A converting plant needs driverless carriers to take cartons, film rolls and paper reels from its store to its packing lines. People now push them on trolleys through aisles they share with other walkers. Each carrier is an automatic guided vehicle with its own open shelf rack. It passes the whole rack sideways, to either hand, to powered stations that already stand along the route.

The plant has its own electricians and fitters but no robot specialists. They must be able to free a stuck vehicle, change its battery and replace wearing parts with ordinary tools. It is a middle-priced product: cost matters, but a stopped line costs more.

The floor is indoor concrete with a magnetic guide tape 30 to 50 mm wide and radio tags beside it. Chargers give 24 V and 40 A through two sprung floor contacts, 60 mm apart and centred 145 mm beside the tape. They stand 34 mm high and spring down to 30 mm. Stations signal by an optical link 110 mm above the floor.

| Need | Target or limit |
|---|---|
| Number built | 60 a year |
| Payload, rack included | 250 kg |
| Largest goods | carton 500 x 340 mm; carton 335 mm high; reel 520 mm across, 190 mm thick, 24 kg |
| Speed on straights | 60 m/min |
| Hand-over speed | at least 8 m/min |
| Station height | 620 to 700 mm, matched within 3 mm |
| Gap to station | 30 to 60 mm |
| Floor | slopes to 2 %, sills to 10 mm |
| Stop from full speed, laden, downhill | within 0.7 m |
| Vehicle length and width | at most 2,000 x 900 mm |
| Mass with empty rack | at most 425 kg |
| Duty | 8 h shift, charging at stations allowed |
| Safety | ISO 3691-4 |

**Design reasoning**

## What the loads come to

I plan for about 690 kg laden. At 1 m/s the wheels must overcome about 100 N of rolling drag, plus 690 × 9.81 × 0.02 = 135 N on the slope. The hardest moment for the structure is the hand-over, when 250 kg stands over the outermost part of the deck. The stations also differ in height by 80 mm, so a fixed deck is ruled out.

## Main choices

| Question | Chosen | Alternative | Why it loses |
|---|---|---|---|
| Running gear | One steered, driven wheel and two fixed wheels | Two driven wheels with castors front and rear | More than three points on the floor: a 10 mm sill unloads a driven wheel unless it is sprung |
| Passing the rack | Six driven rollers | Belt on a slide bed | At a friction of 0.3 the belt drags 736 N; rollers at 0.05 need 123 N |
| Lifting | One scissor, one screw | Four corner screws | Four nuts and a linkage to keep them level, and the screws need separate side guides |

## Standing on three wheels

The drive wheel is on the centre line, 675 mm ahead of the side wheels, which are 660 mm apart. With the whole payload over the outer roller, 286 mm off centre, the common centre of mass moves 250 × 286 / 690 = 104 mm. Level with the rack's middle, the support triangle reaches 196 mm to each side. Two castors at the front corners hang 12 mm above the floor and touch only if the vehicle tips.

## Driving and steering

The 400 W wheel motor gives 1.53 N m × 20 × 0.92 = 28 N m, or 280 N at a 200 mm tyre. The slope needs about 240 N. Starting on it takes an estimated 380 N of the 560 N peak.

With the common centre of mass near the rack's middle, 690 × 275 / 675 = about 280 kg stands on this wheel. Turning it at rest takes roughly 2.8 kN × 0.7 × 12.5 mm = 25 N m. A 100 W motor through 40:1 and an 18 to 96 tooth pair gives 54 N m. A crossed roller bearing, 80 × 165 × 22 mm, carries the fork under a 12 mm plate. A second pinion turns an absolute sensor, so the safety relay knows the wheel's angle.

## Stopping for people

The spring brake gives 4 N m × 20 / 0.1 m = 800 N. With drag, less the slope, that is 765 / 690 = 1.1 m/s². After 0.12 s of delay the vehicle stops in 0.57 m. The obstacle sensor's zone starts 0.12 m behind the bumper's nose, so a zone of 0.7 m would leave only 10 mm to spare. It is 1 m long and reaches 0.88 m past the nose. To stop in that length takes 690 × 0.66 = 455 N, so the brake must still give 490 N, or 61 % of its 800 N. Walkers halt the vehicle more often for it, and stops with a worn brake must still show that the zone is long enough. The brief's 0.7 m asks more of the brake: 690 × 0.86 = 593 N, so it is due for replacement below 630 N, or 79 %.

That zone is muted only for docking and hand-over, at 0.3 m/s or less. The vehicle then stops in about 0.08 m, while the hollow foam bumper can fold by 100 mm. The bumpers have no travel sideways, so the relay limits speed by steering angle.

## A lift that starts nearly flat

The lowered rollers are at 614 mm and the raised ones at 714 mm. Arms of 580 mm start at 13 degrees and support the deck over 565 mm. Arms of 400 mm would start at 19 degrees and need less force, but would hold a 924 mm roller bed over only 378 mm.

Payload and deck weigh about 3.4 kN. At the flattest point the screw pushes 3.4 × 565 / 132 = 15 kN. The motor's 23 N m gives 26 kN through a 25 × 5 screw, whose nut is rated at 48 kN static and 31 kN dynamic. Two taper roller bearings take the thrust.

Arm bending at the centre bore is 0.85 kN × 282 mm = 240 N m. Over 4.5 cm³ that is 53 MPa. Half the screw's push adds 7.3 kN / 324 mm² = 23 MPa, and both nearly double with the rack at one edge, to about 145 MPa. S355 yields at 355 MPa, so it carries that at rest; fatigue at the arms' welded bosses must still be worked out. A box tube ties each pair of arms. With the rack at one edge each tube takes about 410 N m, or 19 MPa of shear. The tubes' twist lets the outer roller dip about 1.5 mm under the whole load, and less once the station shares it.

The lowered deck stands on four rubber buffers, which keep floor jolts off the screw. Contact strips under the front and sides of the deck frame stop the lift if a hand is in the gap.

The raised deck comes within 25 mm of the cabinet head, which would crush a hand. So strips lie under the head too: they stop the lift, and then let it only sink. A long one follows the narrowest line and leaves 19 mm. Two short ones ahead of it catch an arm, and the height sensor looks down through the 40 mm between them.

## Rollers, stops and rack

The 60 mm rollers are 114.3 mm apart, nine links of 12.7 mm chain. Their motor gives 21 N m / 0.03 m = 700 N and runs them at 9.1 m/min.

The rack stands on a 656 × 844 mm plywood board. At the widest gap, the station's face is 154 mm beyond the outer roller. The board can reach 328 mm past that roller before it tips. Acetal guides leave 5 mm of play at each end. A powered stop on each side drops clear of the rollers for the hand-over.

The rack's posts leave 545 mm between them for the 520 mm reel. A top shelf that ended at the divider would leave 108 mm of the reel in the air, so it runs the full length. A 500 mm carton beside a roll would stand out 115 mm past the vehicle, so it lies across the shelf in a bay of its own.

Four tubes on each side drop into cups on the posts and lift out for loading. One guards the bottom shelf, one each layer on the middle shelf, and one the reel.

## Materials and processes at 60 a year

Press dies would not pay at this number.

| Pieces | Material | Process | What it asks of the shape |
|---|---|---|---|
| Frame | S235 | Sawn tube, laser-cut plate, welded | Bearing seat and wheel bores finished after welding |
| Shell and covers | DC01, 1.5 and 2 mm | Laser and bend | Open flanges, simple bends, broken edges |
| Scissor arms, tracks | S355 | Laser or sawn, reamed | Access holes for the reamer |
| Pins, steering gears | C45; sensor pinion acetal | Turned, hobbed | Round blanks |
| Deck guides | Acetal | Routed | Flat plate |
| Bumpers | Polyurethane foam | Poured in a mould | Draft |
| Rack | Stainless 304 | Bent and notched tube, turned cups, laser-cut sheet, TIG | Straight tube at each joint |
| Rack board | Plywood | Routed | Bevelled lower edge |

Motors, bearings, ball screw, chains, side wheels, castors, battery, sensors and most controls are bought. The interface board is made to our own layout.

## Cables that must move

Most chassis cables run along the left rail, and the battery's leads along the right. The traction cable lies in a loose spiral of 780 mm over the steering gear and winds by a quarter turn each way. Deck cables hang in a slack bow at the cabinet end.

## Building and servicing

The frame is welded, machined and coated, then takes bumpers, wheels, drive unit and the cabinet's controls. The lift is built on a bench and bolted down; one jig drills its base and the frame. The deck follows, held by two pins that pull out from the sides and by a keeper under each upper track roller.

Two 12 V, 100 Ah blocks slide out together through a side door. A button in the cabinet head frees the brake for pushing while the battery is live; a flat pack must be changed first. A pendant drives the vehicle off an obstacle.

## Check against the brief

| Target | Verdict |
|---|---|
| 250 kg payload | To be tested; screw, arms and ties hold it at rest by calculation |
| Goods sizes | Met: the whole reel lies on the top shelf, the 500 mm carton between side bars 599 mm apart, and the 335 mm high carton under 344 mm |
| 60 m/min; hand-over 8 m/min | Met: 60 and 9.1 |
| Stations 620 to 700 mm | Met: 614 to 714 |
| Match within 3 mm | To be tested: 1.5 mm dip from the ties, plus the arms' bending, play and sensor error |
| Gap 30 to 60 mm | Open: a centred load crosses if the station's first roller lies within 170 mm of its face, and off-centre goods shorten that. The plant must give the roller's place |
| 2 % slope | Met by calculation: 240 N of 280 N; not rated for starting on 5 % |
| 10 mm sill | Missed from a standstill: at a square edge the side wheels need 4.0 kN × 44 / 90 = 2.0 kN of push, against a peak of 560 N. The plant must say whether its sills can have ramps; if not, wheels and drive must change. At speed, to be tested: 2 mm left under the castors |
| Tape, tags, floor contacts, link | Link met: 110 mm. Contacts missed: the shoes stand at 30 mm, the contacts' lowest point, before the tyres squash or wear, so they must sit about 2 mm higher. Reading tape and tags is to be tested |
| Wearing parts with ordinary tools | Not met for the drive tyre: it is pressed on, so the plant needs a spare hub with its tyre |
| Stop within 0.7 m | To be tested: 0.57 m by calculation, if the drive tyre grips with 800 N / 2.8 kN = 0.29 |
| 2,000 × 900 mm | Met: 1,790 × 775, with the isolator key |
| 425 kg | Missed: about 480 kg estimated. Lithium iron phosphate blocks of about 12 kg instead of 30 kg would save 36 kg, at a higher price and only if the plant's chargers suit them; at least 19 kg more must come out of covers and plates, plus whatever the side sensors weigh |
| 8 h shift | To be tested: drag takes 0.8 kWh at the wheel, so 1.1 kWh from the battery, and controls up to 1.2 kWh of 2.4 kWh, so it relies on station charging; the time for that must be worked out from the routes |
| ISO 3691-4 | Missed as drawn: the sides must get their sensors first; then to be tested |
| 60 a year at a middle price | Not costed; parts and labour must be priced before release |

The weak spots are the mass, the sills and the sides. Routes need 500 mm free beside curves, because the nose swings out and has no sideways cushion. Each side needs a safety sensor that stops a turn before the vehicle touches anyone; its place and field have to be worked out. The vehicle reverses only by pendant.

The model that follows has neither the side sensors nor the lower weight, and both hold up its release, as do the sills and the charging shoes.

design.py (build123d, millimetres) builds the pieces and their assembly, and ends with product, the parts list, where each made piece names the folder of its shop programs. Its other words: bodies: what moves as one, the first standing still; joins: how the copies of a body hold; joints: a tree, each at 0 in the pose drawn; stops: copies that meet at the end of a range; loops: pins that close a linkage; couples: gears, screws, belts and cables; rolls: how it runs on the floor; cables: drawn only; order: each copy with the way it comes from, and how far; show: about six seconds of the product at work; along: threaded on before the wire is fixed; carries: the load of its use; yearly: how many are made in a year; spec: the ratings, loads, sizes and flows of such a product; drives: what moves each axis; tools: tool points with their payload. Part 1 of 6:

FILE: design.py
"""Roller-deck AGV with a stainless shelf rack. The lamps face -y; y = 0 is the front of the deck."""
import math

from build123d import *


SIDES = (-1, 1)
X, Y, Z = Vector(1, 0, 0), Vector(0, 1, 0), Vector(0, 0, 1)
CLEAR = {3: 3.4, 4: 4.5, 5: 5.5, 6: 6.6, 8: 9, 12: 13.5}  # ISO 273 clearance holes
PITCH = {3: 0.5, 4: 0.7, 5: 0.8, 6: 1, 8: 1.25, 10: 1.5, 12: 1.75}
PILOT_PLAY, KEYWAY = 0.04, {5: 2.3, 6: 2.8}  # bores that locate a spigot; DIN 6885 keyways in hubs
BEARING_GRIP, BEARING_SLIP = 0.02, 0.01  # outer rings sit in N7 bores; the inner rings of fixed axles slide on
CLINCH = {5: (6.4, 8.7, 2), 6: (8.7, 11, 4)}  # self-clinching nuts: shank, body, height
EDGE_BREAK = 0.3  # chamfer on the cut edges of panels that a hand meets; it is cut, but not drawn

# Shell
HALF, SKIN, SKIN_R = 380, 2, 2
SILL_Z, TOP_Z = 145, 348
NOSE_Y, NOSE_LEAN, NOSE_R, NOSE_RETURN = -57, 9, 30, 60
TAIL_Y, TAIL_LEAN = 1490, 8
CAB_Y, CAB_Z, CAB_FOOT, FOOT_SCREWS = 1280, 714, 30, [(s * 342, 1262) for s in SIDES]
SILL_W, SILL_SCREW_X, SILL_SCREWS = 40, 354, (150, 480, 560, 830, 1140, 1400)
BAY_Y, BAY_Z, BAY_GAP, BAY_TAB, BAY_SCREW_Z = (508, 884), 290, 1, (5, 30, 130), (175, 260)  # battery door on the station side
JAMB_W, DOOR_SCREW_X, DOOR_SCREWS = 26, 364, (40, 210, 380, 545)
STRIP_Z, STRIP_KNEE, STRIP_IN = 42, 80, 18
SLOT_Y, SLOT_Z, SLOT_L, SLOT_H = 70, 110, 55, 20
ISOLATOR_Y, ISOLATOR_Z = 757, 298
HATCH_X, HATCH_Y = 180, (60, 940)  # opening under the lift
RISER = (-150, 1150)  # where the deck's cables leave the chassis
# Front face, up its slope from the sill
FACE_SCREWS = [(x, v) for x in (-322, 0, 322) for v in (15, 163)]
LAMP_X, LAMP_V, LAMP_W, LAMP_H = 259, 130, 85, 38
WINDOW_V, WINDOW_W, WINDOW_H = 66, 85, 46
HORN_X, EYE_X, PORT_V, PORT_D = -232, 258, 66, 22
HORN_SCREWS = [(HORN_X + s * 60, PORT_V - 5) for s in SIDES]
HORN_GRILLE, GRILLE_HOLE, HORN_MOUTH = ((34, 16), (48, 22)), 3, 56  # rings of sound holes round the port: diameter, count
LAMP_PLATE_T, EAR, EAR_T = 6, 7, 3
# Head of the cabinet
HEAD_Z, HEAD_TOP, HEAD_Y, HEAD_REAR = 730, 836, 1212, 1408
HEAD_CHIN, HEAD_BROW, HEAD_RIDGE, HEAD_NAPE = 776, 826, 1262, 742
NECK_X, NECK_Y = 368, (1292, 1385)
LID_SCREW_X, LID_SCREWS = 367, (1285, 1365)
PANEL_HOLE = 22.3  # IEC 60947-5-1 panel hole
STOP_BUTTONS = [(s * 335, 1335) for s in SIDES]
BUTTONS = [(x, 1335) for x in (-10, 40, 90)]
BEACON, KEY, AERIAL = (-65, 1335), (-300, 1285), (-345, 1386)
RELEASE, PENDANT = (150, 795), (210, 795)  # x and z of the brake release button and the pendant's socket in the rear wall
HEIGHT_V, HEAD_TRIP_V = 24, (-4, 26)  # height sensor, long and short trip strips, up the slope under the head from its middle
HEAD_TRIP, SHORT_TRIP = 740, (195, 350)  # length of the long strip; middle and length of the short ones, which leave room for the sensor
# Bumpers: depth from the beam, half width, bottom, top, edge radius
BUMPER_ROWS = [(0, 380, 42, 143, 8), (33, 379, 44, 142, 12), (66, 378, 46, 140, 17), (100, 376, 50, 135, 23),
               (128, 371, 56, 128, 27), (147, 361, 64, 120, 25), (157, 343, 74, 111, 17)]
FRONT_Y, REAR_Y = -4, 1466
BUMPER_SCREWS, BUMPER_SCREW_Z = (-335, -60, 60, 335), 115
CARRIER_X, CARRIER_Z, CARRIER_T = 355, (60, 130), 8
BUMPER_DEPTH, EDGE_Z, EDGE_H, EDGE_T = 160, 93, 20, 12  # the sensing edge is the bumper's leading face, round the nose and both corners
EDGE_X, EDGE_R, EDGE_END, EDGE_DRAFT = HALF - EDGE_T, 33, 2, 1.2  # the floor of its groove
EDGE_LEAD, EDGE_NOTCH = EDGE_X + 3, (364, 14)  # its lead passes a notch in the beam
BUMPER_CELLS, CELL_H, CELL_DEPTH = ((-200, 220), (0, 70), (200, 220)), 40, 105  # hollows that let the foam fold: middle and width
BUMPER_VENTS, VENT_D = [(x, 100) for x in (-102, 0, 102)], 10

# Frame
RAIL_X, RAIL_W, RAIL_H, RAIL_WALL, RAIL_END = 280, 40, 60, 3, 1450
RAIL_TOP = TOP_Z - SKIN
RAIL_Z = RAIL_TOP - RAIL_H
RAIL_IN, RAIL_OUT = RAIL_X - RAIL_W / 2, RAIL_X + RAIL_W / 2
CROSS_Y = (450, 985, 1430, 120)  # the first and the last carry the drive plate
BEAM_T, BEAM_Z, POST_Z = 6, 50, 60
FRONT_BAR, FRONT_BAR_X = 20, 348
TAB_T, TAB_W, TAB_HOLE = 12, 40, 58
OUTER_TABS, INNER_TABS = (722,), (370, 1045)
FRONT_BOLTS, FRONT_BOLT_Y = (-335, -272, 335), -8
BASE_HOLE, BASE_WASHER, TOP_HOLE = 11, (8.4, 24, 2), 16  # one jig drills the welded base and the welded frame; ISO 7093 washers cover the holes
LOOM_X, LOOM_Z, HANGER_W, HANGER_Y = -222, 250, 64, (CROSS_Y[0] + 10, CROSS_Y[1])  # the cables run along the left rail, the battery's leads along the right
# Wheels
WHEEL_D, WHEEL_W, WHEEL_X, WHEEL_Y = 200, 50, 330, 975
WHEEL_RIM, WHEEL_HUB, WHEEL_SEAT, AXLE_D, CHEEK_T, CHEEK_L = 160, 60, (13, 28), 25, 8, 180  # 6205 bearings
AXLE_Z, AXLE_HEAD, AXLE_WASHER = WHEEL_D / 2, (34, 5), (13, 40, 8)  # the washer bridges the cheek's bore
CHEEK_OUT = WHEEL_HUB / 2 + CHEEK_T
WHEEL_SPACER, WHEEL_SLEEVE = (26, 32, 1.8), (26, 32, 2 * WHEEL_SEAT[0])  # 0.4 under the fork's gap; the bolt draws the cheeks in
CASTOR_Y, CASTOR_H, CASTOR_D, CASTOR_W, CASTOR_TRAIL = 115, 100, 75, 35, 30
CASTOR_TOP, CASTOR_HOLES, CASTOR_PLATE_T = (100, 85, 5), (80, 60), 15  # EN 12532 plate
CASTOR_LIFT = 12  # they reach the floor only if the vehicle tips, and clear a sill of 10
# Battery
BATTERY, POLE_D, POLE_H, BOOT_T, BOOT_GRIP = (172, 330, 215), 18, 12, 2.5, 0.6
TRAY_T, TRAY_Z, TRAY_Y, TRAY_L, TRAY_X = 3, 39, 696, 352, (-181.5, 336)  # its floor reaches to the door's sill
TRAY_LIP, TRAY_LIP_END, TRAY_SCREW_X, LINER = 40, 190, 140, (500, 300, 1)
TRAY_BARS = [TRAY_Y + s * (TRAY_L / 2 + 24) for s in SIDES]
BATTERY_PAD, PAD_GAP = (320, 40, 4), 3  # squeezed against the blocks by the pan's walls and the strap; each size of a block varies by 2
PAN_X, PAN_Y, PAN_H, PAN_Z = BATTERY[0] + PAD_GAP + TRAY_T, BATTERY[1] / 2 + PAD_GAP + TRAY_T, 60, TRAY_Z + TRAY_T + LINER[2]
BATTERY_TOP = PAN_Z + TRAY_T + BATTERY[2]
STRAP_T, STRAP_Z = 3, BATTERY_TOP + PAD_GAP
STRAP_W, STRAP_SCREW, HANDLE_X, HANDLE_H, PAN_LOCK_X = 130, (40, PAN_Z + 48), 325, 90, 280
CONNECTOR, CONNECTOR_Z, CONNECTOR_SCREWS, CONNECTOR_POLE = (46, 63, 21), 180, ((0, -30), (0, -52)), 11  # each half of the battery's connector
PACK_FUSE = (70, 30, 20)  # its holder sits on the plus pole, and passes under the rail
LEAD_D, LEAD_X, LEAD_CLIP_Y = 10, [-LOOM_X + s * 8 for s in SIDES], TRAY_BARS[1] + 10  # the plug's leads hang in two clips under the rear tray bar
# Floor sensors
BRACKET_T, BRACKET_Z, BRACKET_X, BRACKET_SCREWS, SENSOR_Y = 3, 55, (-95, 190), (-60, 150), 28
GUIDE_SCREWS, MARKER_X, MARKER_SCREWS = 70, 145, 15
FRONT_BOX, CHARGE_BOX = (-178, 105), (100, 44, 50)
CHARGE_BLOCK, SHOE, SHOE_X, SHOE_RAMP = (110, 48, 17), (40, 48, 8), 30, (14, 6)  # left of the guide sensor and the tyre; the floor contacts stand 34 high and spring down to 30

# Steered drive unit
STEER_Y, DRIVE_PLATE_T, SLEW_SEAT, CLAMP_HOLES = 300, 12, 2, (460, 110)
DRIVE_PLATE_Z = RAIL_Z - DRIVE_PLATE_T
SLEW_D, SLEW_OD, SLEW_B, SLEW_RACE, SLEW_IN, SLEW_OUT, SLEW_N = 80, 165, 22, 124, 97, 148, 10  # crossed roller bearing RU124
SLEW_TOP = DRIVE_PLATE_Z + SLEW_SEAT
SLEW_Z = SLEW_TOP - SLEW_B
MODULE, GEAR_N, PINION_N, GEAR_W, BACKLASH = 2.5, 96, 18, 20, 0.15
GEAR_Z, GEAR_WEB, HUB_D, CABLE_BORE = RAIL_Z + 6, 24, 112, 44
MESH = MODULE * (GEAR_N + PINION_N) / 2
PINION_W, PINION_L, PINION_HUB = GEAR_W + 2, 34, 34
HOOD_X, HOOD_Y, HOOD_H, HOOD_FOOT, HOOD_SCREWS = 175, (-131, 128), 44, 26, [(s * 100, -148) for s in SIDES]  # guard over the gears
FORK_HUB_D, FORK_HUB_T, FORK_X, FORK_T, FORK_W, GUSSET_T, GUSSET_Y = 148, 18, 32, 12, 116, 6, 52
FORK_TOP = SLEW_Z - FORK_HUB_T
GLAND_Z, GLAND_D, GLAND_PITCH = 216, 20, 1.5
CLIP_AT, CLIP_AXIS, CLIP_SCREW, CLIP_LEGS = (-125, -40), 7.3, 13, 1.6  # P-clip at the fixed end of the traction cable's loop
STEER_STOP, STEER_STOP_D, STEER_STOP_L = 72, 20, 55
HUB_GEAR_D, HUB_GEAR_PCD, HUB_GEAR_L, OUTPUT_PCD, OUTPUT_PILOT, OUTPUT_X = 90, 109, 52, 50, 31.5, -14  # ISO 9409-1-50 output flange
DRIVE_RIM = 170
# Gearmotors: body, flange, bolt circle, bolt, pilot, gear length, shaft, shaft length, key, motor frame, motor length, brake
GEARMOTORS = {"Steering": dict(d=60, flange=70, pcd=82, bolt=5, pilot=50, gear=66, shaft=14, out=50, key=5, frame=60, motor=58),
              "Lift": dict(d=80, flange=90, pcd=104, bolt=6, pilot=60, gear=66, shaft=20, out=44, key=6, frame=60, motor=100, brake=76),
              "Roller": dict(d=80, flange=90, pcd=104, bolt=6, pilot=60, gear=66, shaft=20, out=55, key=6, frame=70, motor=58, brake=56),
              "Angle": dict(d=38, flange=46, pcd=52, bolt=4, pilot=25, gear=42, shaft=10, out=50, key=0),
              "Traction": dict(gear=18, frame=80, motor=90, brake=87)}
FLANGE_T, BRAKE_L, ENCODER_L, SOCKET_H = 8, 36, 22, 12

# Lift base
BASE_T, BASE_FRONT, BASE_SIDE_END, BASE_END = 6, -20, 858, 1065
BASE_TOP = TOP_Z + BASE_T
WALL_T, WALL_TOP, WALL_Y, WALL_X, WALL_END_R = 6, 384, 25, 335, 14
DUCT, DUCT_Y = 30, (238, 655)
EYE_LUG_X, EYE_LUG_Z, EYE_LUG_R, EYE_LUG_T = 334, 372, 20, 15
BUFFER_D, BUFFER_H, BUFFER_SET, BUFFER_STUD = 30, 40, 1, 7  # the lowered deck squeezes all four, so that they and not the screw take the floor's jolts
REAR_BUFFER, DECK_LEG = (150, 1045), (30, 20)
REAR_LUG_X = 200
# Scissor
ARM_L, ARM_W, ARM_T, ARM_GAP, OUTER_X = 580, 50, 12, 2, 250
STROKE = 100  # leaves 25 between the rear guide and the head, and 19 under the head's trip strip
INNER_X = OUTER_X - ARM_T - ARM_GAP
PIN_D, PIN_PLAY, PIN_HEAD, BUSH_D, BUSH_L, BUSH_FLANGE = 20, 0.03, 28, 23, 11.5, 1.5  # pivots 20 H8/f7
BOSS_D, BOSS_L, CENTRE_PRESS = 40, 20, 0.03  # a boss on each arm gives the centre pin a seat of 31 and two bushes
TRACK_X, TRACK_W, TRACK_H, TRACK_T, TRACK_Y, RUNNER_D, RUNNER_B, RUNNER_X = 302, 30, 60, 6, 370, 47, 14, 276
PIVOT_Y, DECK_BEAM_TOP, DECK_BEAM_H = 985, 545, 70
LOW_Z, HIGH_Z = BASE_TOP + TRACK_T + RUNNER_D / 2, DECK_BEAM_TOP - TRACK_T - RUNNER_D / 2
ARM_ANGLE = math.degrees(math.asin((HIGH_Z - LOW_Z) / ARM_L))
SPAN = ARM_L * math.cos(math.radians(ARM_ANGLE))
TRAVEL = SPAN - math.sqrt(ARM_L ** 2 - (HIGH_Z - LOW_Z + STROKE) ** 2)
RUNNER_Y, CROSS_PIN = PIVOT_Y - SPAN, (PIVOT_Y - SPAN / 2, (LOW_Z + HIGH_Z) / 2)
LUG_R, LUG_FOOT, TIE_AT, TIE_W, TIE_H = 20, LOW_Z - BASE_TOP, 190, 80, 40
TIE_WALL = 4
ACCESS_D, PIN_NOSE, PIN_COVER, PIN_COVER_SCREW = 30, 6, (64, 36, 3), 24  # reamer and pins reach the fixed pivots through the tracks and beams
CROSSBAR, CROSSBAR_X, PIN_SEAT = 50, INNER_X - ARM_T / 2 - ARM_GAP, 40
LOCK_SCREW, LOCK_HOLE = 30, 6.4  # the carriage pins slide in, and an M6 crosses each at this depth
PIVOT_GRIP, CLIP_T, CLIP_GROOVE = 3 * ARM_T + 2 * ARM_GAP + 0.2, 1.2, (19, 1.3)  # DIN 471 20 x 1.2
RIB_X, RIB_T, RIB_H, THRUST_Y, THRUST_T, MOTOR_PLATE_Y, MOTOR_PLATE_T = 52, 8, 50, 510, 15, 652, 10
SLOT_PLAY = 0.5  # each side of the thrust and motor plates in the base's slot; they are welded between the ribs first
SCREW_D, SCREW_LEAD, SCREW_L, NUT_PCD, NUT_HOLES = 25, 5, 185, 51, (0, 45, 135, 180, 225, 315)  # DIN 69051 nut
NUT_L, SAFETY_NUT_L = 66, 23  # the safety nut's thread bears only if the balls are lost
CARTRIDGE_D, CARTRIDGE_L, CARTRIDGE_FLANGE, CARTRIDGE_SCREWS, CARTRIDGE_TAP, TAPER_T, TAPER_C = 56, 64, (84, 23), (60, 36), 16, 15.25, 12  # 30204 bearings
SEAL, SEAL_SEAT, SEAL_COLLAR, CUP_SET = (30, 50, 7), 8, 10, 13  # DIN 3760 seals run on hard collars; the cups lie this far inside the cartridge's ends
NIPPLE_Z, NIPPLE_SEAT, GREASE_WAY = CARTRIDGE_L - (SEAL_SEAT + CUP_SET) / 2, 10, 3  # grease enters behind the rear bearing, and leaves past the front seal
GREASE_NIPPLE_D = 6  # thread, major diameter
GREASE_NIPPLE_DEEP = 5.5  # length of the thread
GREASE_NIPPLE_AF = 9  # hexagon, across flats
GREASE_NIPPLE_BODY = 8  # height of the hexagon
GREASE_NIPPLE_ANGLE = 45  # the head's lean from the thread's axis
GREASE_NIPPLE_Z = 4.5  # height at which the head's axis leaves the thread's
GREASE_NIPPLE_OUT = 5.0  # along the head's axis to its foot
GREASE_NIPPLE_HEAD = 6.5  # diameter of the head's bead, which the coupler grips
CARTRIDGE_Y = THRUST_Y + THRUST_T + CARTRIDGE_FLANGE[1] - CARTRIDGE_L
LOCK_NUT, SCREW_END = (38, 18), (85, 115)  # KMT 4; ends of the bearing seat and of the coupling's journal
JOURNAL_D, SCREW_KEY, KEY_SEAT, COUPLING = 17, (5, 20), 3, (55, 78, 30)  # DIN 6885 A key; the coupling's diameter, length and hubs
LIMIT, LIMIT_X, LIMIT_GAP, LIMIT_SET = (24, 20, 22), 110, 4.5, 2  # inductive: they switch at 4 to 5, are set in their slots, and are never touched
LIMITS = [(LIMIT_X, y + s * (CROSSBAR / 2 + LIMIT_GAP + LIMIT[1] / 2)) for s, y in zip(SIDES, (RUNNER_Y, RUNNER_Y + TRAVEL))]
BASE_BOLTS = [(x, FRONT_BOLT_Y) for x in FRONT_BOLTS] + [(s * (RAIL_OUT + TAB_HOLE), y) for y in OUTER_TABS for s in SIDES] + [(s * (RAIL_IN - TAB_HOLE), y) for y in INNER_TABS for s in SIDES]

# Deck
DECK_L, DECK_Z, DECK_TOP, COVER_T = 1262, 422, 610, 1.5
SEAMS, SEAM_SCREW, SKIRT_SCREWS = (178, 1160), 11, (466, 581)
BAND, BAND_WALL, BAND_X, BAND_Z, BAND_IN, APRON_SCREW = 30, 2, 372, 394, 6, (338, 412)
TRIP_W, TRIP_H, TRIP_GAP = 20, 6, 1  # contact strips under the front and both sides of the deck's frame; they end 4 above the base's walls
WEB_T, WEB_Y = 4, (SEAMS[0] + 29, SEAMS[1] - 29)  # inner faces of the roller rails
FRONT_BUFFER = (RAIL_X, WEB_Y[0] - WEB_T - DECK_LEG[1] / 2)  # over the frame's rails
BUFFERS = [(s * x, y) for x, y in (FRONT_BUFFER, REAR_BUFFER) for s in SIDES]
RAIL_CABLE, DECK_BOX = (322, 446), (150, 480)
ROLLER_D, ROLLER_WALL, ROLLER_Z, ROLLER_N = 60, 2, 584, 6
CHAIN_P, CHAIN_ROLLER, CHAIN_H, SPROCKET_N, CHAIN_SPAN = 12.7, 8.51, 11.8, 14, 9  # ISO 606 08B-1
ROLLER_PITCH = CHAIN_SPAN * CHAIN_P
ROLLER_X = [(k - (ROLLER_N - 1) / 2) * ROLLER_PITCH for k in range(ROLLER_N)]
ROLLER_TOP, ROLLER_MOTOR_Z = ROLLER_Z + ROLLER_D / 2, ROLLER_Z - ROLLER_PITCH * math.sin(math.radians(60))
ROWS, HEAD_L, CAP_LIP, ROLLER_GAP, JOURNAL = (16, 41), 73, 4, 5, 21  # along the axle from the rail
ROLLER_BORE, ROLLER_B, BORE_CLIP = 35, 11, (37, 1.6, 1.5)  # 6202 bearings; groove and thickness of a DIN 472 circlip
HEAD_BEARING = JOURNAL - ROLLER_B  # the head's bearing locates the roller; the cap's floats on its journal by 5 each way
DECK_SPAN, ROLLER_SHIM = WEB_Y[1] - WEB_Y[0], (8.4, 24, 2)  # the axles drop in free, and shims take up what the welded frame leaves
AXLE_L, ROLLER_SPACER = DECK_SPAN - ROLLER_SHIM[2], (16, 20, HEAD_BEARING - 0.1)
TUBE_L = AXLE_L - HEAD_L - ROLLER_GAP - CAP_LIP
GUARD_Y, GUARD_Z, GUARD_SLOT, GUARD_SCREWS = 56, 441, 47, [(s * 200, 431) for s in SIDES]  # chain guard
CASE_END, CASE_CHEEK_T = (30, 60, 5), 3  # fixed ends of the chain case
GUIDE_X, GUIDE_T, GUIDE_R, GUIDE_EDGE, GUIDE_SCREW_X, GUIDE_SCREW_Y = 370, 20, 30, 4, 305, 24
FRONT_GUIDE, REAR_GUIDE = (105, 273), (1127, 1245)
CHAIN_POCKET = (330, 3, 55, 12)  # half width, from and to along the axle, depth
STOP_X, STOP_Y, STOP_L, STOP_T, STOP_H, STOP_STROKE = 340, 625, 160, 12, 20, 30
STOP_GUSSET = (13, 26, 8, 8)  # reach, height, how far it hangs under the stop, thickness
STEM_Y, STEM_D, STEM_L = [STOP_Y + s * 58 for s in SIDES], 16, 110  # two stems take the rack's push; the actuator stands between them
STOP_WALL_X, STOP_WALL_T, STOP_WALL_Y, STOP_GUIDE_Z, STOP_GUIDE = 360, 8, (522, 768), 550, (40, 64, 50)
STOP_GUIDE_SCREW, RAM_SCREWS, CELL_Y, CELL_SCREWS = 21, (475, 550), 740, (555, 575)
KEEPER_Y, KEEPER, KEEPER_SCREW, DECK_BAR = 440, (25, 110, 15), 35, (40, 50)
LOAD_SENSOR = (24, 20, 22)  # looks up at the rack's board between the middle rollers

# Rack
RACK_Y, RACK_X, RACK_L, RACK_TOP, HOOP_R = 700, 285, 405, 1527, 75
POST_D, POST_WALL, RACK_RAIL_D, RUNG_D, TUBE_WALL, SHELF_T = 25, 1.5, 19, 14, 1.2, 1.2
SHELF_Z, RUNG_Z, DIVIDER_Y = (645, 1010, 1405), (825, 1100, 1300), 730
BAR_Z, BAR_RISE, BAR_BEND = (*RUNG_Z, 1450), 53, 30  # removable bars along both sides, bent from the rungs' tube
BAR_CUP, BAR_OUT = (15, 20, 22, 8, 3), 21.5  # bore, outside, depth, drain hole and floor; distance from the post's centre
GUIDE_PLAY = 5  # between the rack's board and each guide
BOARD, BOARD_LEAD, FOOT_T = (656, REAR_GUIDE[0] - FRONT_GUIDE[1] - 2 * GUIDE_PLAY, 18), 5, 3
BOARD_TOP = ROLLER_TOP + BOARD[2]
SHELF_TOP = [z + RACK_RAIL_D / 2 + SHELF_T for z in SHELF_Z]
TALL_CARTON, FLAT_CARTON, SMALL_CARTON = (480, 340, 335), (500, 340, 175), (400, 330, 180)
PAPER_ROLL, FILM_ROLL, REEL = (280, 240), (270, 128), (520, 190)

# Electronics plate: width, height, depth, then x and z of each copy
PLATE_X, PLATE_Z, PLATE_T, SPACER_L = 352, (358, 690), 4, 15
PLATE_SCREWS = [(s * x, z) for s in SIDES for x, z in ((316, 368), (342, 648))]
PLATE_Y = CAB_Y + SKIN + SPACER_L + PLATE_T
MODULES = {"Motor driver": ((70, 130, 45), [(x, 450) for x in (-235, -135, -35, 65)]), "Contactor": ((50, 70, 60), [(155, 450)]),
           "Main fuse": ((40, 90, 32), [(232, 450)]), "Return block": ((40, 70, 40), [(312, 450)]),
           "Controller": ((160, 90, 45), [(-245, 625)]), "Safety relay": ((72, 90, 70), [(-100, 625)]),
           "Converter": ((60, 90, 35), [(245, 625)]), "Radio": ((40, 80, 28), [(-15, 625)]), "Precharge resistor": ((30, 24, 20), [(196, 550)])}
PCB, PCB_AT, PCB_HOLES, PCB_LIFT = (140, 100, 1.6), (110, 620), (130, 90), 10
PLUG_H, PLUGS = 7, {**{f"J{k + 1}": (x, -41) for k, x in enumerate((-54, -42, -17, 18.2, 39.5, 53))}, **{f"J{k + 7}": (-50 + 20 * k, 41) for k in range(6)}}
JUNCTION = (100, 44, 28)

NOSE = Plane((0, NOSE_Y, SILL_Z), X, -Y.rotate(Axis.X, -NOSE_LEAN))
TAIL = Plane((0, TAIL_Y, SILL_Z), -X, Y.rotate(Axis.X, TAIL_LEAN))


def nose_y(z, behind=0.0):
    return NOSE_Y + (z - SILL_Z) * math.tan(math.radians(NOSE_LEAN)) + behind / math.cos(math.radians(NOSE_LEAN))


def tail_y(z, ahead=0.0):
    return TAIL_Y - (z - SILL_Z) * math.tan(math.radians(TAIL_LEAN)) - ahead / math.cos(math.radians(TAIL_LEAN))


def circle(pcd, count, start=0.0):
    return [(pcd / 2 * math.cos(a), pcd / 2 * math.sin(a)) for a in (math.radians(start + 360 * k / count) for k in range(count))]


def corners(u, v):
    return [(s * u / 2, t * v / 2) for s in SIDES for t in SIDES]


def facing(point, way, up=None):
    """A place whose z points along way, and whose y points along up."""
    up = up or (Y if abs(way.Z) > 0.99 else Z)
    return Plane(point, up.cross(way), way).location


# ---------------------------------------------------------------- features

def outline(points):
    """A sketch through corners (u, v) or (u, v, radius)."""
    with BuildSketch(mode=Mode.PRIVATE) as sketch:
        Polygon(*[p[:2] for p in points], align=None)
        for u, v, radius in (p for p in points if len(p) > 2):
            fillet(sketch.vertices().sort_by_distance((u, v, 0))[0], radius)
    return sketch.sketch


def folded(points, t, r):
    """The section of a folded sheet: one face runs through the points, the metal lies to their left."""
    points = [Vector(*p) for p in points]
    left = [Z.cross(b - a).normalized() * t for a, b in zip(points, points[1:])]
    near, far = [(points[0].X, points[0].Y)], [tuple(points[0] + left[0])[:2]]
    for p, a, b in zip(points[1:], left, left[1:]):
        q, outside = p + (a + b) * (t * t / (t * t + a.dot(b))), a.cross(b).Z > 0
        near.append((p.X, p.Y, r + t * outside))
        far.append((q.X, q.Y, r + t * (not outside)))
    return outline([*near, (points[-1].X, points[-1].Y), tuple(points[-1] + left[-1])[:2], *far[::-1]])


def flange(start, end, out, up, height, t, r):
    """A square flange whose outside corner runs from start to end; the sheet reaches it along out, and it rises along up."""
    run = Vector(end) - Vector(start)
    extrude(Plane(start, out, out.cross(up)) * folded([(-r - t - 1, 0), (0, 0), (0, height)], t, r), run.length, run.normalized())


def block(xs, ys, zs, mode=Mode.ADD):
    with Locations(tuple((a + b) / 2 for a, b in (xs, ys, zs))):
        Box(*(abs(b - a) for a, b in (xs, ys, zs)), mode=mode)


def boss(d, start, end, points=((0, 0),), plane=Plane.XY, mode=Mode.ADD):
    with Locations(*[plane.location * Pos(u, v, (start + end) / 2) for u, v in points]):
        Cylinder(d / 2, abs(end - start), mode=mode)


def holes(d, points=((0, 0),), plane=Plane.XY, span=(-100, 100)):
    boss(d, *span, points, plane, Mode.SUBTRACT)


def turn(profile):
    """A revolve about z of corners (diameter, z)."""
    revolve(Plane.XZ * outline([(d / 2, *rest) for d, *rest in profile]), Axis.Z)


def hexagon(flats, start, end, mode=Mode.ADD):
    with BuildSketch(Plane.XY.offset(start), mode=Mode.PRIVATE) as sketch:
        RegularPolygon(flats / 2, 6, major_radius=False)
    extrude(sketch.sketch, end - start, Z, mode=mode)


def box_tube(plane, w, h, wall, length):
    """A hollow section, centred on the plane."""
    with BuildSketch(plane, mode=Mode.PRIVATE) as sketch:
        RectangleRounded(w, h, 2 * wall)
        RectangleRounded(w - 2 * wall, h - 2 * wall, wall, mode=Mode.SUBTRACT)
    extrude(sketch.sketch, length / 2, both=True)


def gear_teeth(count):
    """Involute teeth of 20 degrees, one of them on +x."""
    pitch = MODULE * count / 2
    base, root, tip = pitch * math.cos(math.radians(20)), pitch - 1.25 * MODULE, pitch + MODULE
    involute = lambda r: math.tan(a := math.acos(min(base / r, 1))) - a
    half = lambda r: (math.pi * MODULE / 2 - BACKLASH) / (2 * pitch) + involute(pitch) - involute(r)
    point = lambda r, a: (r * math.cos(a), r * math.sin(a))
    low, step = max(base, root), 2 * math.pi / count
    radii = [low + (tip - low) * f for f in (0, 0.12, 0.35, 0.65, 1)]
    with BuildSketch(mode=Mode.PRIVATE) as sketch:
        with BuildLine():
            for mid in (k * step for k in range(count)):
                for s in SIDES:
                    Spline([point(r, mid + s * half(r)) for r in radii])
                    if low > root:
                        Line(point(root, mid + s * half(low)), point(low, mid + s * half(low)))
                ThreePointArc(*[point(tip, mid + s * half(tip)) for s in (-1, 0, 1)])
                ThreePointArc(point(root, mid + half(low)), point(root, mid + step / 2), point(root, mid + step - half(low)))
        make_face()
    return sketch.sketch


def sprocket_teeth():
    """ISO 606 teeth, with a roller's seat on +y."""
    pitch, seat, step = CHAIN_P / 2 / math.sin(math.pi / SPROCKET_N), 0.51 * CHAIN_ROLLER, 360 / SPROCKET_N
    with BuildSketch(mode=Mode.PRIVATE) as gap:
        with Locations((pitch, 0)):
            Circle(seat)
        Polygon((pitch - seat / 2, -0.866 * seat), (pitch + 4, -7), (pitch + 4, 7), (pitch - seat / 2, 0.866 * seat), align=None)
    with BuildSketch(mode=Mode.PRIVATE) as sketch:
        Circle(pitch + 2)
        with PolarLocations(0, SPROCKET_N, 90 % step):
            add(gap.sketch, mode=Mode.SUBTRACT)
    return sketch.sketch


# ---------------------------------------------------------------- frame

RAIL_START, CROSS_L = FRONT_Y + BEAM_T, 2 * RAIL_IN


def make_frame_rail():
    with BuildPart() as part:
        box_tube(Plane.XZ, RAIL_W, RAIL_H, RAIL_WALL, RAIL_END - RAIL_START)
    return part.part


def make_cross_member():
    with BuildPart() as part:
        box_tube(Plane.YZ, RAIL_W, RAIL_H, RAIL_WALL, CROSS_L)
    return part.part


def make_frame_post():
    with BuildPart() as part:
        box_tube(Plane.XY, RAIL_W, RAIL_W, RAIL_WALL, RAIL_Z - POST_Z)
    return part.part


def make_front_bar():
    with BuildPart() as part:
        Box(2 * FRONT_BAR_X, FRONT_BAR, FRONT_BAR)
        holes(8, [(x, 0) for x in FRONT_BOLTS])
    return part.part


def make_tray_bar():
    with BuildPart() as part:
        Box(CROSS_L, TAB_W, TAB_T)
        holes(8, [(s * TRAY_SCREW_X, 0) for s in SIDES])
        holes(5, [(x + s * CLIP_SCREW, LEAD_CLIP_Y - TRAY_BARS[1]) for s, x in zip(SIDES, LEAD_X)])
    return part.part


def make_frame_tab():
    with BuildPart() as part:
        block((0, HALF - SKIN - RAIL_OUT), (-TAB_W / 2, TAB_W / 2), (0, TAB_T))
        holes(8, [(TAB_HOLE, 0)])
    return part.part


def make_drive_plate():
    """Welded under both rails and two cross members."""
    steering, angle = GEARMOTORS["Steering"], GEARMOTORS["Angle"]
    with BuildPart() as part:
        half = [(HOOD_X + 5, CROSS_Y[3] + 5 - STEER_Y), (235, -80, 20), (RAIL_OUT, -80), (RAIL_OUT, 80), (235, 80, 20), (HOOD_X + 5, CROSS_Y[0] - 5 - STEER_Y)]
        extrude(outline([*half, *[(-x, *rest) for x, *rest in half[::-1]]]), DRIVE_PLATE_T)
        holes(SLEW_RACE + 8)
        holes(SLEW_OD + PILOT_PLAY, span=(0, SLEW_SEAT))
        holes(5, circle(SLEW_OUT, SLEW_N) + HOOD_SCREWS)
        holes(CLEAR[6], corners(*CLAMP_HOLES))  # hold it while it is bored
        for x, unit in ((-MESH, steering), (MESH, angle)):
            holes(unit["pilot"] + PILOT_PLAY, [(x, 0)])
            holes(unit["bolt"], [(x + u, v) for u, v in circle(unit["pcd"], 4, 45)])
    return part.part


def make_gear_guard():
    """The cross member closes its rear."""
    (front, rear), bend = HOOD_Y, SKIN + SKIN_R
    with BuildPart() as part:
        extrude(Plane.YZ * folded([(rear, HOOD_H), (front, HOOD_H), (front, SKIN), (front - HOOD_FOOT, SKIN)], SKIN, SKIN_R), HOOD_X - bend, both=True)
        for s in SIDES:
            flange((s * HOOD_X, front + bend + 2, HOOD_H), (s * HOOD_X, rear, HOOD_H), s * X, -Z, HOOD_H, SKIN, SKIN_R)
        holes(40)
        holes(CLINCH[5][0], [(CLIP_AT[0] + CLIP_SCREW, CLIP_AT[1])])
        holes(CLEAR[5], HOOD_SCREWS, span=(0, SKIN))
    return part.part


def make_cable_hanger():
    w, high = HANGER_W / 2, RAIL_Z - LOOM_Z
    with BuildPart() as part:
        extrude(outline([(-w, high), (-w, -w, 20), (w, -w, 20), (w, high)]), SKIN)
        holes(40)
    return part.part


def make_steering_stop():
    with BuildPart() as part:
        boss(STEER_STOP_D, 0, STEER_STOP_L)
    return part.part


def make_wheel_cheek():
    with BuildPart() as part:
        extrude(outline([(-CHEEK_L / 2, RAIL_Z - AXLE_Z), (-CHEEK_L / 2, 130, 30), (-24, -30, 20), (24, -30, 20), (CHEEK_L / 2, 130, 30), (CHEEK_L / 2, RAIL_Z - AXLE_Z)]), CHEEK_T / 2, both=True)
        holes(AXLE_D)
    return part.part


def make_wheel_bridge():
    with BuildPart() as part:
        block((0, HALF - SKIN - RAIL_OUT), (-CHEEK_L / 2, CHEEK_L / 2), (0, TAB_T))
    return part.part


def make_castor_plate():
    root, x, y = RAIL_START + RAIL_W - CASTOR_Y, CASTOR_TOP[0] / 2 + 2, CASTOR_TOP[1] / 2 + 2
    with BuildPart() as part:
        extrude(outline([(-RAIL_W / 2, root), (RAIL_W / 2, root), (x, -y, 10), (x, y, 10), (-x, y, 10), (-x, -y, 10)]), CASTOR_PLATE_T)
        holes(8, corners(*CASTOR_HOLES))
    return part.part


def make_bumper_beam():
    """Seen from inside the frame: x across, y up from the floor."""
    x, top = HALF - 6, SILL_Z - 6
    with BuildPart() as part:
        extrude(outline([(-x, top), (-x, STRIP_KNEE + 2), (-x + 16, BEAM_Z), (x - 16, BEAM_Z), (x, STRIP_KNEE + 2), (x, top)]), BEAM_T)
        holes(CLEAR[8], [(u, BUMPER_SCREW_Z) for u in BUMPER_SCREWS])
        holes(5, [(-u, BRACKET_Z + 25) for u in BRACKET_SCREWS])
        holes(4, [(-FRONT_BOX[0] + s * (JUNCTION[0] / 2 + EAR), FRONT_BOX[1]) for s in SIDES])
        holes(VENT_D, BUMPER_VENTS)
        for s in SIDES:
            block((s * EDGE_NOTCH[0], s * HALF), (EDGE_Z - EDGE_NOTCH[1] / 2, EDGE_Z + EDGE_NOTCH[1] / 2), (0, BEAM_T), Mode.SUBTRACT)
    return part.part


# ---------------------------------------------------------------- shell

def wheel_notch(side, heights):
    block((-side * 11, -side * (SILL_W + 1)), (WHEEL_Y - 105, WHEEL_Y + 105), heights, Mode.SUBTRACT)


def side_panel(side):
    """The outside face lies on x = 0. The cabinet's cheek is part of it."""
    bend, inward = SKIN + SKIN_R, -side * X
    low, up = SILL_Z + bend, TAIL.y_dir
    front, rear = nose_y(low, NOSE_RETURN), tail_y(low, SKIN + bend)
    with BuildPart() as part:
        extrude(Plane.YZ * outline([(front, low), (rear, low), (tail_y(CAB_Z, SKIN + bend), CAB_Z), (CAB_Y, CAB_Z), (CAB_Y, TOP_Z, 3), (nose_y(TOP_Z, NOSE_RETURN), TOP_Z)]), SKIN, inward)
        flange((0, front + 0.5, SILL_Z), (0, rear - 3, SILL_Z), -Z, inward, SILL_W, SKIN, SKIN_R)
        jamb = TAIL.origin - TAIL.z_dir * SKIN
        flange(jamb + up * 8, jamb + up * 571, TAIL.z_dir, inward, JAMB_W, SKIN, SKIN_R)
        wheel_notch(side, (SILL_Z, low))
        sill = Plane.XY.offset(SILL_Z)
        holes(CLINCH[5][0], [(side * (SILL_SCREW_X - HALF), y) for y in SILL_SCREWS], sill, (-1, 3))
        holes(12, [(side * (LINK_SCREW_X - HALF), SLOT_Y + s * LINK_SCREW) for s in SIDES], sill, (-1, 3))
        holes(CLINCH[5][0], [(side * (HALF - DOOR_SCREW_X), v) for v in DOOR_SCREWS], TAIL, (-5, 0))
        if side < 0:
            holes(PANEL_HOLE, [(ISOLATOR_Y, ISOLATOR_Z)], Plane.YZ)
        else:
            block((1, -SILL_W - 1), BAY_Y, (SILL_Z, BAY_Z), Mode.SUBTRACT)
    return part.part


LINK_SCREW_X, LINK_SCREW = 360, 20


def make_left_panel():
    return side_panel(-1)


def make_right_panel():
    return side_panel(1)


BAY_DOOR = (BAY_Y[0] + BAY_GAP, BAY_Y[1] - BAY_GAP)
BAY_TABS = [y + s * BAY_GAP for s, y in zip(SIDES[::-1], BAY_Y)]
BAY_SCREW = BAY_TAB[1] / 4
BAY_SCREWS = [(y - s * BAY_SCREW, z) for s, y in zip(SIDES, BAY_TABS) for z in BAY_SCREW_Z]


def make_battery_door():
    """Lies flush in the right panel, and carries its own length of the lower strip."""
    low = SILL_Z + SKIN + SKIN_R
    with BuildPart() as part:
        block((-SKIN, 0), BAY_DOOR, (low, BAY_Z - BAY_GAP))
        flange((0, BAY_DOOR[0], SILL_Z), (0, BAY_DOOR[1], SILL_Z), -Z, -X, SILL_W, SKIN, SKIN_R)
        wheel_notch(1, (SILL_Z, low))
        holes(CLINCH[5][0], [(SILL_SCREW_X - HALF, y) for y in SILL_SCREWS], Plane.XY.offset(SILL_Z), (-1, 3))
        holes(CLEAR[5], BAY_SCREWS, Plane.YZ)
    return part.part


def make_door_tab():
    with BuildPart() as part:
        Box(*BAY_TAB)
        holes(5, [(BAY_SCREW, z - sum(BAY_SCREW_Z) / 2) for z in BAY_SCREW_Z], Plane.YZ)
    return part.part


def face_openings(margin):
    with BuildSketch(mode=Mode.PRIVATE) as sketch:
        with Locations(*[(s * LAMP_X, LAMP_V) for s in SIDES]):
            RectangleRounded(LAMP_W + margin, LAMP_H + margin, 2)
        with Locations((0, WINDOW_V)):
            RectangleRounded(WINDOW_W + margin, WINDOW_H + margin, 2)
        with Locations((HORN_X, PORT_V), (EYE_X, PORT_V)):
            Circle((PORT_D + margin) / 2)
    extrude(sketch.sketch, 10, both=True, mode=Mode.SUBTRACT)
    holes(CLEAR[4], HORN_SCREWS)


def make_front_panel():
    """x across, y up the leaning face, z out of it."""
    high, fall = (TOP_Z - SILL_Z) / math.cos(math.radians(NOSE_LEAN)), NOSE_RETURN * math.tan(math.radians(NOSE_LEAN))
    with BuildPart() as part:
        extrude(Plane.XZ * folded([(HALF, -NOSE_RETURN), (HALF, 0), (-HALF, 0), (-HALF, -NOSE_RETURN)], SKIN, NOSE_R - SKIN), 2 * high, both=True)
        extrude(Plane.YZ * outline([(0, 1), (0, -SKIN), (fall, -NOSE_RETURN), (fall, -NOSE_RETURN - 1), (high + fall, -NOSE_RETURN - 1), (high + fall, -NOSE_RETURN), (high, -SKIN), (high, 1)]), HALF + 1, both=True, mode=Mode.INTERSECT)
        face_openings(1)
        holes(GRILLE_HOLE, [(HORN_X + u, PORT_V + v) for ring in HORN_GRILLE for u, v in circle(*ring)])
        holes(CLEAR[4], FACE_SCREWS)
    return part.part


FRONT_UNITS = [(-LAMP_X, LAMP_V, LAMP_W), (LAMP_X, LAMP_V, LAMP_W), (0, WINDOW_V, WINDOW_W), (EYE_X, PORT_V, 30)]
FRONT_UNIT_SCREWS = [(x + s * (w / 2 + EAR + 2), v) for x, v, w in FRONT_UNITS for s in SIDES]


def make_lamp_plate():
    with BuildPart() as part:
        extrude(outline([(-335, 5, 6), (335, 5, 6), (335, 175, 6), (-335, 175, 6)]), LAMP_PLATE_T, -Z)
        face_openings(1)
        holes(HORN_MOUTH, [(HORN_X, PORT_V)])
        holes(4, FACE_SCREWS + FRONT_UNIT_SCREWS)
    return part.part


def make_chassis_top():
    x, front = HALF - SKIN, nose_y(TOP_Z, SKIN) + 0.1
    with BuildPart() as part:
        extrude(outline([(-x, front, NOSE_R - 1), (x, front, NOSE_R - 1), (x, CAB_Y + SKIN), (-x, CAB_Y + SKIN)]), SKIN)
        extrude(outline([(u, v, 20) for u, v in ((-HATCH_X, HATCH_Y[0]), (HATCH_X, HATCH_Y[0]), (HATCH_X, HATCH_Y[1]), (-HATCH_X, HATCH_Y[1]))]), SKIN, mode=Mode.SUBTRACT)
        holes(TOP_HOLE, BASE_BOLTS + BUFFERS)
        holes(CLINCH[5][0], FOOT_SCREWS)
        holes(40, [RISER])
    return part.part


LOOM_Y = sum(NECK_Y) / 2


def make_cabinet_wall():
    """Foot, front wall and roof; the foot of the wall is the origin."""
    high, deep = CAB_Z - TOP_Z, tail_y(CAB_Z, 2 * SKIN + SKIN_R + 0.5) - CAB_Y
    with BuildPart() as part:
        extrude(Plane.YZ * folded([(deep, high), (0, high), (0, SKIN), (-CAB_FOOT, SKIN)], SKIN, SKIN_R), HALF - SKIN, both=True)
        holes(CLEAR[5], [(x, y - CAB_Y) for x, y in FOOT_SCREWS], span=(0, SKIN))
        holes(CLEAR[5], [(x, z - TOP_Z) for x, z in PLATE_SCREWS], Plane.XZ)
        holes(40, [(0, LOOM_Y - CAB_Y)], Plane.XY.offset(high))
    return part.part


def make_rear_cover():
    with BuildPart() as part:
        with BuildSketch():
            with Locations((0, 287)):
                RectangleRounded(2 * (HALF - 4), 574, 4)
            with Locations((0, 150), (0, 480)):  # air comes in low and leaves high
                with GridLocations(110, 14, 5, 3):
                    SlotOverall(90, 6, mode=Mode.SUBTRACT)
        extrude(amount=-SKIN)
        holes(CLEAR[5], [(s * DOOR_SCREW_X, v) for s in SIDES for v in DOOR_SCREWS])
    return part.part


STRIP_Y = (FRONT_Y + 0.5, REAR_Y - 0.5)


def lower_strip(side, start, end):
    """The outside face lies on x = 0."""
    points = [(-SILL_W, SILL_Z), (0, SILL_Z), (0, STRIP_KNEE), (-STRIP_IN, STRIP_Z)]
    with BuildPart() as part:
        extrude(Plane.XZ.offset(-start) * folded([(side * x, z) for x, z in points][::-side], SKIN, SKIN_R), end - start, Y)
        wheel_notch(side, (SILL_Z - SKIN, SILL_Z))
        sill = Plane.XY.offset(SILL_Z)
        holes(CLEAR[5], [(side * (SILL_SCREW_X - HALF), y) for y in SILL_SCREWS], sill, (-3, 1))
        holes(CLEAR[4], [(side * (LINK_SCREW_X - HALF), SLOT_Y + s * LINK_SCREW) for s in SIDES], sill, (-3, 1))
        with BuildSketch(Plane.YZ):
            with Locations((SLOT_Y, SLOT_Z)):
                SlotOverall(SLOT_L, SLOT_H)
        extrude(amount=3, both=True, mode=Mode.SUBTRACT)
    return part.part


def make_left_strip():
    return lower_strip(-1, *STRIP_Y)


def make_right_front_strip():
    return lower_strip(1, STRIP_Y[0], BAY_Y[0])


def make_door_strip():
    return lower_strip(1, *BAY_DOOR)


def make_right_rear_strip():
    return lower_strip(1, BAY_Y[1], STRIP_Y[1])


def make_neck_strip():
    """One long and one short side of the neck."""
    y = (NECK_Y[1] - NECK_Y[0]) / 2
    with BuildPart() as part:
        extrude(folded([(SKIN - NECK_X, -y), (NECK_X, -y), (NECK_X, y)], SKIN, SKIN_R), HEAD_Z - CAB_Z)
    return part.part


HEAD_PROFILE = [(HEAD_Y, HEAD_CHIN), (NECK_Y[0], HEAD_Z), (NECK_Y[1], HEAD_Z), (HEAD_REAR, HEAD_NAPE)]
CHIN = Plane((0, (HEAD_Y + NECK_Y[0]) / 2, (HEAD_CHIN + HEAD_Z) / 2), X, Vector(0, HEAD_Z - HEAD_CHIN, HEAD_Y - NECK_Y[0]))


def make_head_tray():
    with BuildPart() as part:
        extrude(Plane.YZ * folded([(HEAD_Y, HEAD_BROW - 2.3), *HEAD_PROFILE, (HEAD_REAR, HEAD_TOP - SKIN - 0.3)], SKIN, SKIN_R), HALF - SKIN, both=True)
        holes(PANEL_HOLE, [(0, HEIGHT_V)], CHIN, (-5, 5))
        holes(7, [(KEY[0], HEAD_TRIP_V[0])], CHIN, (-5, 5))  # the trip strips' lead
        holes(PANEL_HOLE, (RELEASE, PENDANT), Plane.XZ.offset(-HEAD_REAR), (-5, 5))
        holes(40, [(0, LOOM_Y)], Plane.XY.offset(HEAD_Z), (-5, 5))
    return part.part


def make_head_cheek():
    with BuildPart() as part:
        extrude(Plane.YZ * outline([(*p, 4) for p in (*HEAD_PROFILE, (HEAD_REAR, HEAD_TOP), (HEAD_RIDGE, HEAD_TOP), (HEAD_Y, HEAD_BROW))]), SKIN / 2, both=True)
    return part.part


def make_head_tab():
    with BuildPart() as part:
        Box(2 * (HALF - SKIN - LID_SCREW_X), LID_SCREWS[1] - LID_SCREWS[0] + 16, 4)
        holes(4, [(0, y - sum(LID_SCREWS) / 2) for y in LID_SCREWS])
    return part.part


def make_control_panel():
    with BuildPart() as part:
        extrude(Plane.YZ * folded([(HEAD_REAR, HEAD_TOP), (HEAD_RIDGE, HEAD_TOP), (HEAD_Y, HEAD_BROW)], SKIN, SKIN_R), HALF - SKIN - 0.4, both=True)
        top = Plane.XY.offset(HEAD_TOP)
        holes(PANEL_HOLE, [*STOP_BUTTONS, *BUTTONS, BEACON, KEY, AERIAL], top)
        holes(CLEAR[4], [(s * LID_SCREW_X, y) for s in SIDES for y in LID_SCREWS], top)
    return part.part


def make_electronics_plate():
    """x and y are the vehicle's x and z."""
    with BuildPart() as part:
        extrude(outline([(-PLATE_X, PLATE_Z[0], 5), (PLATE_X, PLATE_Z[0], 5), (PLATE_X, PLATE_Z[1], 5), (-PLATE_X, PLATE_Z[1], 5)]), PLATE_T)
        holes(CLEAR[5], PLATE_SCREWS)
        holes(4, MODULE_SCREWS)
        holes(3, PCB_SCREWS)
    return part.part


MODULE_SCREWS = [(x + s * (size[0] / 2 + EAR), z) for size, places in MODULES.values() for x, z in places for s in SIDES]
PCB_SCREWS = [(PCB_AT[0] + u, PCB_AT[1] + v) for u, v in corners(*PCB_HOLES)]


def make_interface_board():
    with BuildPart() as part:
        block((-PCB[0] / 2, PCB[0] / 2), (-PCB[1] / 2, PCB[1] / 2), (0, PCB[2]))
        holes(3.2, corners(*PCB_HOLES))
    return part.part


def edge_floor(start):
    """The corners of the sensing edge's path in plan, from this depth on."""
    right = [(EDGE_X - depth * math.tan(math.radians(EDGE_DRAFT)), depth) for depth in (start, BUMPER_DEPTH - EDGE_T)]
    return [*right, *[(-x, depth) for x, depth in right[::-1]]]


def bumper_groove():
    """Widens toward the nose, for the mould's draft."""
    root, nose, floor = EDGE_H / 2 + 0.2, EDGE_H / 2 + 1.7, edge_floor(0)
    with BuildPart(mode=Mode.PRIVATE) as part:
        extrude(Plane.YZ * outline([(EDGE_Z - root, 0), (EDGE_Z + root, 0), (EDGE_Z + nose, BUMPER_DEPTH), (EDGE_Z - nose, BUMPER_DEPTH)]), HALF + 1, both=True)
        extrude(Plane.XZ * outline([floor[0], (*floor[1], EDGE_R), (*floor[2], EDGE_R), floor[3]]), 2 * EDGE_Z, both=True, mode=Mode.SUBTRACT)
    return part.part

def make_bumper():
    """Soft skinned polyurethane foam, hollow, so that it folds by 100 behind the edge. y is the height above the floor, z points away from the beam."""
    with BuildPart() as part:
        for depth, half, low, high, radius in BUMPER_ROWS:
            with BuildSketch(Plane.XY.offset(depth)):
                with Locations((0, (low + high) / 2)):
                    RectangleRounded(2 * half, high - low, radius)
        loft()
        add(bumper_groove(), mode=Mode.SUBTRACT)
        with BuildSketch():  # bed of the carrier
            with Locations((0, sum(CARRIER_Z) / 2)):
                RectangleRounded(2 * CARRIER_X + 1.2, CARRIER_Z[1] - CARRIER_Z[0] + 1.2, 4)
        extrude(amount=CARRIER_T, taper=2, mode=Mode.SUBTRACT)
        with BuildSketch(Plane.XY.offset(CARRIER_T)):  # hollows
            for x, wide in BUMPER_CELLS:
                with Locations((x, EDGE_Z)):
                    RectangleRounded(wide, CELL_H, 12)
        extrude(amount=CELL_DEPTH, taper=2, mode=Mode.SUBTRACT)
        with BuildSketch(Plane.XY.offset(CARRIER_T)):  # room for the screws' tips
            with Locations(*[(x, BUMPER_SCREW_Z) for x in BUMPER_SCREWS]):
                Circle(6)
        extrude(amount=5, taper=3, mode=Mode.SUBTRACT)
    return part.part


def make_bumper_carrier():
    with BuildPart() as part:
        with BuildSketch():
            with Locations((0, sum(CARRIER_Z) / 2)):
                RectangleRounded(2 * CARRIER_X, CARRIER_Z[1] - CARRIER_Z[0], 5)
        extrude(amount=CARRIER_T)
        holes(8, [(x, BUMPER_SCREW_Z) for x in BUMPER_SCREWS])
        holes(VENT_D, BUMPER_VENTS)
    return part.part


def make_sensor_bracket():
    """Aluminium, so that it leaves the guide tape's field alone."""
    with BuildPart() as part:
        extrude(Plane.YZ.offset(BRACKET_X[0]) * folded([(0, 38), (0, 0), (48, 0)], BRACKET_T, 4), BRACKET_X[1] - BRACKET_X[0], X)
        holes(CLEAR[5], [(x, 25) for x in BRACKET_SCREWS], Plane.XZ, (-5, 5))
        holes(CLEAR[4], [(x, SENSOR_Y) for x in FLOOR_SCREWS])
    return part.part


FLOOR_SCREWS = (-GUIDE_SCREWS, GUIDE_SCREWS, MARKER_X - MARKER_SCREWS, MARKER_X + MARKER_SCREWS)


STRAP_SCREWS = [(s * STRAP_SCREW[0], STRAP_SCREW[1]) for s in SIDES]
LINER_X = TRAY_X[1] - 2 - LINER[0] / 2


def make_battery_tray():
    """Open to the right, where the pan slides out on to a change trolley; there its walls fall away under the rail."""
    y, high, bend, (left, right) = TRAY_L / 2, RAIL_Z - TRAY_Z, 2 * TRAY_T, TRAY_X
    with BuildPart() as part:
        extrude(Plane.YZ.offset(left + bend) * folded([(-y - TRAY_LIP, high - TRAY_T), (-y, high - TRAY_T), (-y, 0), (y, 0), (y, high - TRAY_T), (y + TRAY_LIP, high - TRAY_T)], TRAY_T, TRAY_T), right - left - bend, X)
        extrude(Plane.XZ * outline([(TRAY_LIP_END, high), (TRAY_LIP_END, high - 20), (right, 45), (right, high)]), TRAY_L, both=True, mode=Mode.SUBTRACT)
        flange((left, 10 - y, 0), (left, y - 10, 0), -X, Z, 30, TRAY_T, TRAY_T)
        holes(CLEAR[8], [(s * TRAY_SCREW_X, v - TRAY_Y) for s in SIDES for v in TRAY_BARS], Plane.XY.offset(high))
        holes(5, [(PAN_LOCK_X, 0)])
    return part.part


def make_tray_liner():
    with BuildPart() as part:
        Box(*LINER, align=(Align.CENTER, Align.CENTER, Align.MIN))
        holes(8, [(PAN_LOCK_X - LINER_X, 0)])
    return part.part


def make_battery_pad():
    with BuildPart() as part:
        Box(*BATTERY_PAD, align=(Align.CENTER, Align.CENTER, Align.MIN))
    return part.part


def make_battery_pan():
    """Both blocks are wired in it on the bench."""
    bend = 2 * TRAY_T
    with BuildPart() as part:
        block((bend - PAN_X, PAN_X - bend), (bend - PAN_Y, PAN_Y - bend), (0, TRAY_T))
        for s in SIDES:
            flange((s * PAN_X, 10 - PAN_Y, 0), (s * PAN_X, PAN_Y - 10, 0), s * X, Z, PAN_H, TRAY_T, TRAY_T)
            flange((10 - PAN_X, s * PAN_Y, 0), (PAN_X - 10, s * PAN_Y, 0), s * Y, Z, PAN_H, TRAY_T, TRAY_T)
        holes(5, [(y, z - PAN_Z) for y, z in STRAP_SCREWS], Plane.YZ, (-HALF, HALF))
    return part.part
